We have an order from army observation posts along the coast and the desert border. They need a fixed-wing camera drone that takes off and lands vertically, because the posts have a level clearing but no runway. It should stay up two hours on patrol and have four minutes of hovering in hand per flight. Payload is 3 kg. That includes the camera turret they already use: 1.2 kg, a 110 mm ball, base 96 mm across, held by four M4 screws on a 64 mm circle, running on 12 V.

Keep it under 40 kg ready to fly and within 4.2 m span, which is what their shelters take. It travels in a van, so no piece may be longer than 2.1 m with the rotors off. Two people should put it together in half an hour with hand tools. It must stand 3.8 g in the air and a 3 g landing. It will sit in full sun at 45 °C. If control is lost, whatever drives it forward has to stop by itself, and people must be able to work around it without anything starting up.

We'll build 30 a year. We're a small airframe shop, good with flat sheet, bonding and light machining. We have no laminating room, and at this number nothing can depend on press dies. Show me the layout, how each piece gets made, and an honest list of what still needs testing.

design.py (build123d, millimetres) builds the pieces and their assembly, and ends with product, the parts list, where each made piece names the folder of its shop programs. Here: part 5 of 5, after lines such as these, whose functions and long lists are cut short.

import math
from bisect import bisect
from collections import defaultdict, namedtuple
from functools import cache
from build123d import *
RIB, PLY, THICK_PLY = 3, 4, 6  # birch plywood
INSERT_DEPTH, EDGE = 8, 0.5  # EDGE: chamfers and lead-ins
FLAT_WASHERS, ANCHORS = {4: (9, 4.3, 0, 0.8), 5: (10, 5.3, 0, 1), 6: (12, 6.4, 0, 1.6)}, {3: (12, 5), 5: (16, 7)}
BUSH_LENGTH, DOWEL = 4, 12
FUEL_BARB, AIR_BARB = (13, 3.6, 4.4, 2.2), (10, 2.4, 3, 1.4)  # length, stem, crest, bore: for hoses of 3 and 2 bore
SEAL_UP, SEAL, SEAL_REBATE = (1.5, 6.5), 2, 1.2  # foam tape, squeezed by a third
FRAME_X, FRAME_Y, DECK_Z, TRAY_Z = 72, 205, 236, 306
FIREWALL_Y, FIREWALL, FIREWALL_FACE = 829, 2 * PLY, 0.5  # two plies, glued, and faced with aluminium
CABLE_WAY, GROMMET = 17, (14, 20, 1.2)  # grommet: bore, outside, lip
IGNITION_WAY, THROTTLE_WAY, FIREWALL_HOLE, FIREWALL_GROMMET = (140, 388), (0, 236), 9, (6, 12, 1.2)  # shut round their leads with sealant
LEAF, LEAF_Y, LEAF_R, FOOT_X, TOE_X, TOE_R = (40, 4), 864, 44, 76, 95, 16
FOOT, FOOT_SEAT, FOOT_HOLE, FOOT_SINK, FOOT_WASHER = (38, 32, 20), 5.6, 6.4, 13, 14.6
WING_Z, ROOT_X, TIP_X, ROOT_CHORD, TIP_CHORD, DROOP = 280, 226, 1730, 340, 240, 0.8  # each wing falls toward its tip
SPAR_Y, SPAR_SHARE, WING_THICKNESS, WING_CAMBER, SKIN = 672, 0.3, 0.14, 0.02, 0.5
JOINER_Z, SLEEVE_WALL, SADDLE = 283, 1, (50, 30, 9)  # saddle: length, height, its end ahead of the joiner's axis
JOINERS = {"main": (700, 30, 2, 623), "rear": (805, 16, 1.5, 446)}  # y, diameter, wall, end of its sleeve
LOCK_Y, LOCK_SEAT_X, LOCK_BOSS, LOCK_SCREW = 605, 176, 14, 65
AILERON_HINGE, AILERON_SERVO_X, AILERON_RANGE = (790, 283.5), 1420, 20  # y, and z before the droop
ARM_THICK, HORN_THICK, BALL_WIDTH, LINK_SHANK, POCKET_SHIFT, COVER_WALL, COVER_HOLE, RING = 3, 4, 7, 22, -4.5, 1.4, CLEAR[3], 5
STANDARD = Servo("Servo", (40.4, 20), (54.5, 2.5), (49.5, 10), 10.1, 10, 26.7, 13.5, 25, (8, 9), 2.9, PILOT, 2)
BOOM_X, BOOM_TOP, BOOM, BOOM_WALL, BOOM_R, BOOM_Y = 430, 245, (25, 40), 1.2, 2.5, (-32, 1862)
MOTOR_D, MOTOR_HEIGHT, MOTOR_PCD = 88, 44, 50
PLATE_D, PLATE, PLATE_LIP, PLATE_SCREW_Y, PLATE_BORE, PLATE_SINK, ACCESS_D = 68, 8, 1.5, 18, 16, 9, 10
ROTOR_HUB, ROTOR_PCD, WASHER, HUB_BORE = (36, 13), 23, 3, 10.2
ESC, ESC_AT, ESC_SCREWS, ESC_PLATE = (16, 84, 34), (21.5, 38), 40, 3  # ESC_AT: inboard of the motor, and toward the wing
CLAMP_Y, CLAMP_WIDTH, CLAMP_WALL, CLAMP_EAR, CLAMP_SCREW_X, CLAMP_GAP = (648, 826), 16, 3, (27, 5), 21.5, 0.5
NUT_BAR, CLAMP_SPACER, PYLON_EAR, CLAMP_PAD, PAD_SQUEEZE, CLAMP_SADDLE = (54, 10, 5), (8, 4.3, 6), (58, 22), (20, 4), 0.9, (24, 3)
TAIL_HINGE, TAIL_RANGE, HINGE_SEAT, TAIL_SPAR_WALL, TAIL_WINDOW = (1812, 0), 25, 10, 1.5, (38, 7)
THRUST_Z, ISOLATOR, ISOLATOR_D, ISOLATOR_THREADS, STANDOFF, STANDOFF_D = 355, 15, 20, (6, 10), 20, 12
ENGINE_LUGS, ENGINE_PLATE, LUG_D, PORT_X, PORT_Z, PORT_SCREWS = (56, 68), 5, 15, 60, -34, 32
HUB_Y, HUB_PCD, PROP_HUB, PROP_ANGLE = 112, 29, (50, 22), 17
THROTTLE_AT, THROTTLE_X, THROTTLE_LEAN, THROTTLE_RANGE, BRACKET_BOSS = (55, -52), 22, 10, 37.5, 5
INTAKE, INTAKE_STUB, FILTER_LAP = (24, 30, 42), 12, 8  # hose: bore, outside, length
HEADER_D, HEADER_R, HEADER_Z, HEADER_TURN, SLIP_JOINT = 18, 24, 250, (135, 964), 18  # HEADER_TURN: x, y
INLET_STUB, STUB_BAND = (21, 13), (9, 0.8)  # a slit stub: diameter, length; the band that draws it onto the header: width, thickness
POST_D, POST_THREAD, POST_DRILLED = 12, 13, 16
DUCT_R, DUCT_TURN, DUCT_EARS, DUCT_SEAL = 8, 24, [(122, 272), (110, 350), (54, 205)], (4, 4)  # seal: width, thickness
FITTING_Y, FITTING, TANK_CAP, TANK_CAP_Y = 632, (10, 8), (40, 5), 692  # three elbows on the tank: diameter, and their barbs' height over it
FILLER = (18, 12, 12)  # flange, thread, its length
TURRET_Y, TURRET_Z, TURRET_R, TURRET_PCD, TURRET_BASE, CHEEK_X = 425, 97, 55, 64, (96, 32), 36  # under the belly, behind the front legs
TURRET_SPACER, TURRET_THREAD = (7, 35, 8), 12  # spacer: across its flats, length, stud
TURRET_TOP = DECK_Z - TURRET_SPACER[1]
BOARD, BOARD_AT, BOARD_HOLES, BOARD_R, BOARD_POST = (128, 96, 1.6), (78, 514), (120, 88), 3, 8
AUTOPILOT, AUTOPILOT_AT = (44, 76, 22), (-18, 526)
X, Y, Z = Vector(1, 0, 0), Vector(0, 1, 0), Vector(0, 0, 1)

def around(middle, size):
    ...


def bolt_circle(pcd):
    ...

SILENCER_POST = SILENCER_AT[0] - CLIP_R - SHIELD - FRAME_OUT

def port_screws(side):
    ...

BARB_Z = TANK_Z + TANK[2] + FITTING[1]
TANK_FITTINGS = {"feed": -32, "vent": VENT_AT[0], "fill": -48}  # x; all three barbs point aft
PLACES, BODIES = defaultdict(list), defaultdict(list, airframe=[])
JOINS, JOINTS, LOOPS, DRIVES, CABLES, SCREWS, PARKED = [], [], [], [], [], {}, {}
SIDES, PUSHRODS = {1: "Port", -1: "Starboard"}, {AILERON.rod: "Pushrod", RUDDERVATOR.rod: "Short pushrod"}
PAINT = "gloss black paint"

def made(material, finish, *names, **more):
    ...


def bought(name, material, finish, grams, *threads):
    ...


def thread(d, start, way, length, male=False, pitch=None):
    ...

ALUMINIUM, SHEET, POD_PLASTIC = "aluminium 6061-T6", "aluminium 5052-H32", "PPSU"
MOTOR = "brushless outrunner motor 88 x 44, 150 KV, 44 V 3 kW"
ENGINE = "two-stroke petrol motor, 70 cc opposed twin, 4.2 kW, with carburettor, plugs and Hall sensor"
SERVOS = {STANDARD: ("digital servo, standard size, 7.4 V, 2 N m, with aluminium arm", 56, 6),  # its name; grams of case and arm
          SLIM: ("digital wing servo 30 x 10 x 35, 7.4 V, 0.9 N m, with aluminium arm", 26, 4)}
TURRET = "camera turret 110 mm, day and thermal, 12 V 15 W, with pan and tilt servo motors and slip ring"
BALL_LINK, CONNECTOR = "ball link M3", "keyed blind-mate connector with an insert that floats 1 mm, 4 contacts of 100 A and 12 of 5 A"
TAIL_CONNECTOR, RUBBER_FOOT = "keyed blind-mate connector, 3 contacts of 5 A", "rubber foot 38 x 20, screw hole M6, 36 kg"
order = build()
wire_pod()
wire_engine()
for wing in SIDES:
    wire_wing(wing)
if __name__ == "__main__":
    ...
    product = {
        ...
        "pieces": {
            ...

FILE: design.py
            **made("phenolic laminate", "brown plastic", *(f"{j.title()} {part} sleeve" for j in JOINERS for part in ("pod", "wing"))),
            **made("stainless steel 304", "stainless steel", "Aileron pin", "Ruddervator pin"),
            **made(ALUMINIUM, "aluminium", "Tail spar", "Stringer", "Propeller washer", "Leg tee", "Crush sleeve", "Vent pipe"),
            **made(ALUMINIUM, PAINT, "Boom", "Boom clamp", "Clamp saddle", "Rotor washer"),
            **made(ALUMINIUM, PAINT, "Motor plate", threads=[thread(5, (0, y, 0), Z, PLATE) for y in around(0, 2 * PLATE_SCREW_Y)]),
            **made(ALUMINIUM, "aluminium", "Engine standoff", threads=[thread(5, (0, 0, 0), Z, STANDOFF)]),
            **made(ALUMINIUM, "aluminium", "Silencer post", threads=[thread(4, (0, 0, 0), Z, POST_THREAD), thread(4, (0, 0, SILENCER_POST), -Z, POST_THREAD)]),
            **made("stainless steel 304", "stainless steel", "Nut bar", threads=[thread(4, (x, 0, -NUT_BAR[2] / 2), Z, NUT_BAR[2]) for x in around(0, 2 * CLAMP_SCREW_X)]),
            **made("foam", "dark grey foam", "Pack pad", "Tank pad", "Autopilot pad"),
            **made("rubber NBR", "black rubber", "Sole"),
            **made("rubber EPDM", "black rubber", "Clamp pad"),
            **made("FR4", "green plastic", "Power board"),
            **SCREWS,
            **{f"Washer M{d}": {"bought": f"ISO7089 M{d}"} for d in FLAT_WASHERS},
            "Lock nut": {"bought": "ISO10511 M3"},
            "Lock nut M6": {"bought": "ISO7040 M6"},
            "Clamp spacer": bought(f"aluminium round spacer M4 x {CLAMP_SPACER[2]}, plain, outside {CLAMP_SPACER[0]}", "aluminium", "aluminium", 0.6),
            "Turret spacer": bought(f"aluminium hexagon spacer M4 x {TURRET_SPACER[1]}, male and female", "aluminium", "aluminium", 4,
                                    thread(4, (0, 0, 0), -Z, TURRET_SPACER[2], True), thread(4, (0, 0, TURRET_SPACER[1]), -Z, TURRET_THREAD)),
            "Jam nut": {"bought": "ISO4035 M3"},
            "Insert M3": {"bought": "INSERT M3x4"},
            "Insert M4": {"bought": f"INSERT M4x{INSERT_DEPTH}"},
            **{name: {"bought": f"ROD M3x{length}"} for length, name in PUSHRODS.items()},
            "Dowel pin": {"bought": f"ISO2338 4x{DOWEL}"},
            "Hinge bush": bought("sintered bronze bush 3 x 6 x 4", "sintered bronze", "bronze", 0.6),
            "Board standoff": bought("brass spacer M3 x 8, tapped through", "brass", "brass", 1.3, thread(3, (0, 0, 0), Z, BOARD_POST)),
            **{f"Anchor nut M{d}": bought(f"self-locking bonded anchor nut M{d}", "stainless steel", "stainless steel", 0.6 * d, thread(d, (0, 0, 0), Z, high))
               for d, (_, high) in ANCHORS.items()},
            "Thumb screw": bought(f"knurled thumb screw M5 x {LOCK_SCREW}, with hexagon socket", "steel", "zinc steel", 30,
                                  thread(5, (0, 0, -LOCK_SCREW), Z, LOCK_SCREW, True)),
            "Isolator": bought("rubber buffer 20 x 15, 70 Shore, M5 male and female", "rubber NBR", "black rubber", 14,
                               thread(5, (0, 0, 0), Z, ISOLATOR_THREADS[0]), thread(5, (0, 0, ISOLATOR), Z, ISOLATOR_THREADS[1], True)),
            **{name: bought(f"open grommet {GROMMET[0]} mm for a {CABLE_WAY} mm hole, groove {wall}", "rubber NBR", "black rubber", grams)
               for name, wall, grams in (("Grommet", BOOM_WALL, 0.6), ("Deck grommet", PLY, 0.8))},
            "Firewall grommet": bought(f"open grommet {FIREWALL_GROMMET[0]} mm for a {FIREWALL_HOLE} mm hole, groove {FIREWALL + FIREWALL_FACE}", "rubber FKM", "black rubber", 1),
            "Foot": bought(RUBBER_FOOT, "rubber", "black rubber", 21.7),
            "Foot washer": bought(RUBBER_FOOT, "zinc steel", "zinc steel", 1.1),
            "Hatch seal": bought(f"self-adhesive closed-cell NBR foam tape 5 x {SEAL}", "foam", "dark grey foam", 3),
            "Duct seal": bought(f"self-adhesive silicone sponge strip {DUCT_SEAL[0]} x {DUCT_SEAL[1]}", "silicone", "dark grey foam", 2),
            "Boom plug": bought("ribbed plug for rectangular tube 40 x 25", "TPE", "black plastic", 3),
            "Ball link": bought(BALL_LINK, "PA6", "black plastic", 1, thread(3, (LINK_SHANK, 0, 0), -X, 11)),
            "Link ball": bought(BALL_LINK, "steel", "steel", 0.6),
            **{f"{servo.name} case": bought(name, "ABS", "black plastic", grams) for servo, (name, grams, _) in SERVOS.items()},
            **{f"{servo.name} arm": bought(name, "aluminium", "aluminium", grams, thread(3, (servo.arm, 0, servo.seat), Z, ARM_THICK))
               for servo, (name, _, grams) in SERVOS.items()},
            "Motor base": bought(MOTOR, "aluminium", PAINT, 110, *(thread(4, (x, y, 0), Z, 9) for x, y in bolt_circle(MOTOR_PCD))),
            "Motor windings": bought(MOTOR, "copper", "copper", 300),
            "Motor bell": bought(MOTOR, "aluminium", PAINT, 210, *(thread(4, (x, y, MOTOR_HEIGHT), -Z, 10) for x, y in bolt_circle(ROTOR_PCD))),
            "Clockwise rotor": bought("carbon propeller 27 x 8.8 inch, clockwise", "carbon fibre", "#5c5a58 plastic", 90),
            "Anticlockwise rotor": bought("carbon propeller 27 x 8.8 inch, anticlockwise", "carbon fibre", "#5c5a58 plastic", 90),
            "Speed controller": bought("sealed brushless speed controller 60 V 80 A, with encoder input and rotor parking", "aluminium", PAINT, 110,
                                       *(thread(3, (0, y, -ESC[2] / 2), Z, 6) for y in around(0, ESC_SCREWS))),
            "Rotor encoder": bought("potted on-axis magnetic angle sensor 16 x 5, absolute, 5 V", "PA6", "black plastic", 2),
            "Encoder magnet": bought("diametric disc magnet 6 x 2.5", "steel", "nickel", 0.5),
            "Engine": bought(ENGINE, "aluminium", "aluminium", 1380, *(thread(4, (x, y, PORT_Z), Z, 10) for side in SIDES for x, y in port_screws(side))),
            "Crank": bought(ENGINE, "steel", "steel", 390, *(thread(5, (x, HUB_Y, z), -Y, 11) for x, z in bolt_circle(HUB_PCD))),
            "Throttle lever": bought(ENGINE, "steel", "steel", 10, thread(3, (STANDARD.arm, 0, THROTTLE_X), Z, ARM_THICK)),
            "Intake hose": bought(f"straight intake hose {INTAKE[0]} x {INTAKE[2]}, with hose clip", "rubber FKM", "black rubber", 25),
            "Air filter": bought(f"cone air filter {INTAKE[1]} mm, with hose clip", "cotton", "red plastic", 35),
            "Silencer": bought("canister silencer 55 x 266, with slit inlet stub and outlet pipe at one end", "aluminium", "aluminium", 205),
            **{f"{name} header": bought(f"flexible exhaust header {HEADER_D} mm with flange, {length} long", "stainless steel", "stainless steel", grams)
               for name, length, grams in (("Port", 255, 80), ("Starboard", 260, 80))},
            "Silencer clip": bought("P-clip 55 x 14 with glass-fibre liner, hole M4", "stainless steel", "stainless steel", 22),
            "Header clamp": bought(f"screw band clamp {INLET_STUB[0]} x {STUB_BAND[0]}", "stainless steel", "stainless steel", 10),
            "Fuel coupling": bought("self-sealing fuelling coupling for petrol, M12x1 panel mount", "aluminium", "aluminium", 8,
                                    thread(FILLER[1], (0, 0, 0), -Z, FILLER[2], True, 1)),
            "Coupling nut": bought("thin panel nut M12x1, hexagon 15, 3 thick, brass", "brass", "nickel", 2, thread(FILLER[1], (0, 0, 0), Z, 3, pitch=1)),
            "Ignition": bought("twin CDI ignition 6 V 1 A", "aluminium", "aluminium", 190),
            "Propeller": bought("beech pusher propeller 22 x 10 inch", "beech", "beech", 110),
            "Tank": bought("petrol tank 4 litres, with sealed cap, felt clunk filter, roll-over vent and three barbed elbows", "HDPE", "white plastic", 350),
            **{name: bought(f"cam-buckle webbing strap 20 mm, {size} long", "fabric", "black fabric", 18)
               for name, size in (("Pack strap", 600), ("Stack strap", 650), ("Tank strap", 750))},
            "Lift pack": bought("lithium polymer pack 6S 22.2 V 16 Ah 25 C, with protection, thermistor and keyed plugs", "cell", "blue plastic", 1950),
            "Avionics pack": bought("lithium polymer pack 6S 22.2 V 9 Ah, with protection and thermistor", "cell", "blue plastic", 1200),
            "Lift switch": bought("solid-state battery switch 60 V 400 A, with four outputs fused at 100 A, and current and voltage sensor", "aluminium", PAINT, 230),
            "Autopilot": bought("autopilot 5 V 3 W, with inertial sensors and barometer", "aluminium", "orange plastic", 75),
            "Radio": bought("data and video radio 12 V 10 W", "aluminium", PAINT, 130),
            "Air sensor": bought("airspeed sensor 5 V, with two barbs", "ABS", "black plastic", 12),
            "Probe": bought("pitot-static probe 6 mm, hub 10, with two barbs", "aluminium", PAINT, 11),

            "Satellite receiver": bought("satellite receiver and compass 5 V", "ABS", "black plastic", 40),
            "Aerial": bought("stub aerial on an SMA bulkhead socket", "ABS", "black plastic", 12, thread(6.35, (0, 0, 0), -Z, 10, True, 0.706)),
            "Aerial nut": bought("SMA nut 1/4-36", "brass", "brass", 0.5, thread(6.35, (0, 0, 0), Z, 2, pitch=0.706)),
            "Safety switch": bought("toggle switch, two poles, 30 V 3 A, M6 bush", "steel", "steel", 6, thread(6, (0, 0, 0), Z, 7.5, True, 0.75)),
            "Switch nut": bought("thin panel nut M6x0.75, hexagon 8, 2 thick, brass", "brass", "nickel", 0.5, thread(6, (0, 0, 0), Z, 2, pitch=0.75)),
            "Wing plug": bought(f"{CONNECTOR}, plug", "PA6", "black plastic", 40),
            "Pylon plug": bought(f"{CONNECTOR}, plug with potted leads", "PA6", "black plastic", 42),
            "Wing socket": bought(f"{CONNECTOR}, socket", "PA6", "black plastic", 40),
            "Tail plug": bought(f"{TAIL_CONNECTOR}, plug", "PA6", "black plastic", 2),
            "Tail receptacle": bought(f"{TAIL_CONNECTOR}, receptacle", "PA6", "black plastic", 3),
            "Turret base": bought(TURRET, "aluminium", PAINT, 300,
                                  *(thread(4, (x, y, TURRET_TOP - TURRET_Z), -Z, TURRET_THREAD) for x, y in bolt_circle(TURRET_PCD))),
            "Turret yoke": bought(TURRET, "aluminium", PAINT, 350),
            "Turret ball": bought(TURRET, "aluminium", PAINT, 550),
        },
        "bodies": dict(BODIES),
        # The inserts are heat-set, not pressed; the straps are buckled, not tied; the pads, seals and sensors stick by tape; the
        # shells are bedded on the plywood in fillets of elastic polyurethane; the pod's seam is filled with glue; every machine screw
        # without a locking nut has a nylon locking patch, but those of the exhaust headers thread lock for 230 C
        "joins": JOINS,
        "joints": JOINTS,
        "loops": LOOPS,
        # A servo is rated at a third of its stall torque. The engine is started on its cone with a ground starter, the lift rail switched off
        "drives": DRIVES,
        "tools": [{"on": "Deck-1", "at": [0, AUTOPILOT_AT[1], DECK_Z], "payload_kg": 3}],
        "balances": True,
        # Lift rail: two 6S packs in series, 44 V and 400 A; the motors take 105 A in a hover, 252 A at rated torque and 320 A at peak. Silicone
        #   leads of 6 AWG go to the 400 A lift switch. From a 100 A fuse of its own, a 10 AWG pair goes through wing and pylon connector
        #   (a 100 A contact a lead) to each 80 A speed controller, and three 12 AWG phases to its motor. Each controller feeds its
        #   rotor's encoder with 5 V and reads it; in wing-borne flight it turns the rotor along the boom and holds it there.
        # Avionics rail: one 6S pack, 22 V, 7 A with every servo stalled, and a 10 A fuse on the power board, whose converters give:
        #   7.4 V 3 A five times, one for each servo (2.7 A at stall), on contacts of its own in wing, pylon and tail connector;
        #   12 V 2.5 A for the turret and the radio; 5 V 1 A for the autopilot, which reads the satellite receiver, the airspeed sensor
        #   and the lift switch's sensor; 6 V 1 A for the ignition, which reads the Hall sensor and fires both plugs.
        # The autopilot's outputs pass through the board to the five servos and four speed controllers.
        # The ignition is live only while the port safety switch is on and the autopilot holds RUN, so that an aircraft without control stops
        #   its engine. The lift rail is live only while the starboard safety switch is on and the autopilot holds ARM.
        "cables": CABLES,
        "order": order,
        "show": [
            # The ailerons' axes point outboard, so like angles roll; unlike ruddervators yaw, like ones pitch.
            {"move": {"port aileron": AILERON_RANGE, "starboard aileron": AILERON_RANGE, "port ruddervator": TAIL_RANGE,
                      "starboard ruddervator": -TAIL_RANGE, "pan": 60}, "seconds": 1},
            {"move": {"port aileron": -AILERON_RANGE, "starboard aileron": -AILERON_RANGE, "port ruddervator": -TAIL_RANGE,
                      "starboard ruddervator": -TAIL_RANGE, "pan": -60, "tilt": 60}, "seconds": 1},
            {"move": {"port aileron": 0, "starboard aileron": 0, "port ruddervator": 0, "starboard ruddervator": 0, "pan": 0, "throttle": -30,
                      **{rotor: 1080 for rotor in PARKED}}, "seconds": 1.5, "steady": True},
            {"move": {"throttle": THROTTLE_RANGE, "propeller": 1080, **{rotor: 1620 + angle for rotor, angle in PARKED.items()}}, "seconds": 1.5, "steady": True},
            {"move": {"propeller": 2160, "tilt": 20}, "seconds": 1, "steady": True}],
        "spec": {
            "grams": 27000,
            "volts": 44,
            "flows": [{"of": "petrol", "bore": 2, **{mouth: [TANK_FITTINGS[name], FITTING_Y + FUEL_BARB[0], BARB_Z] for mouth, name in (("in", "fill"), ("out", "feed"))}}],
            "loads": [{"on": "Motor base-1", "newtons": 130, "way": [0, 0, 1]},  # a lift rotor's full thrust
                      *({"on": f"Rear leg-{number}", "newtons": 335, "way": [0, 0, 1], "at": [side * FOOT_X, LEAF_Y, FOOT[2]]}
                        for number, side in enumerate(SIDES, 1)),  # the pair's share of a landing at 3 g is 670 N
                      {"on": "Spar web-1", "newtons": 520, "way": [0, 0, 1], "at": [ROOT_X + 700, SPAR_Y, JOINER_Z]},  # a wing's lift at 3.8 g
                      {"on": "Engine-1", "newtons": 140, "way": [0, -1, 0]}]},  # the pusher's static thrust
    }
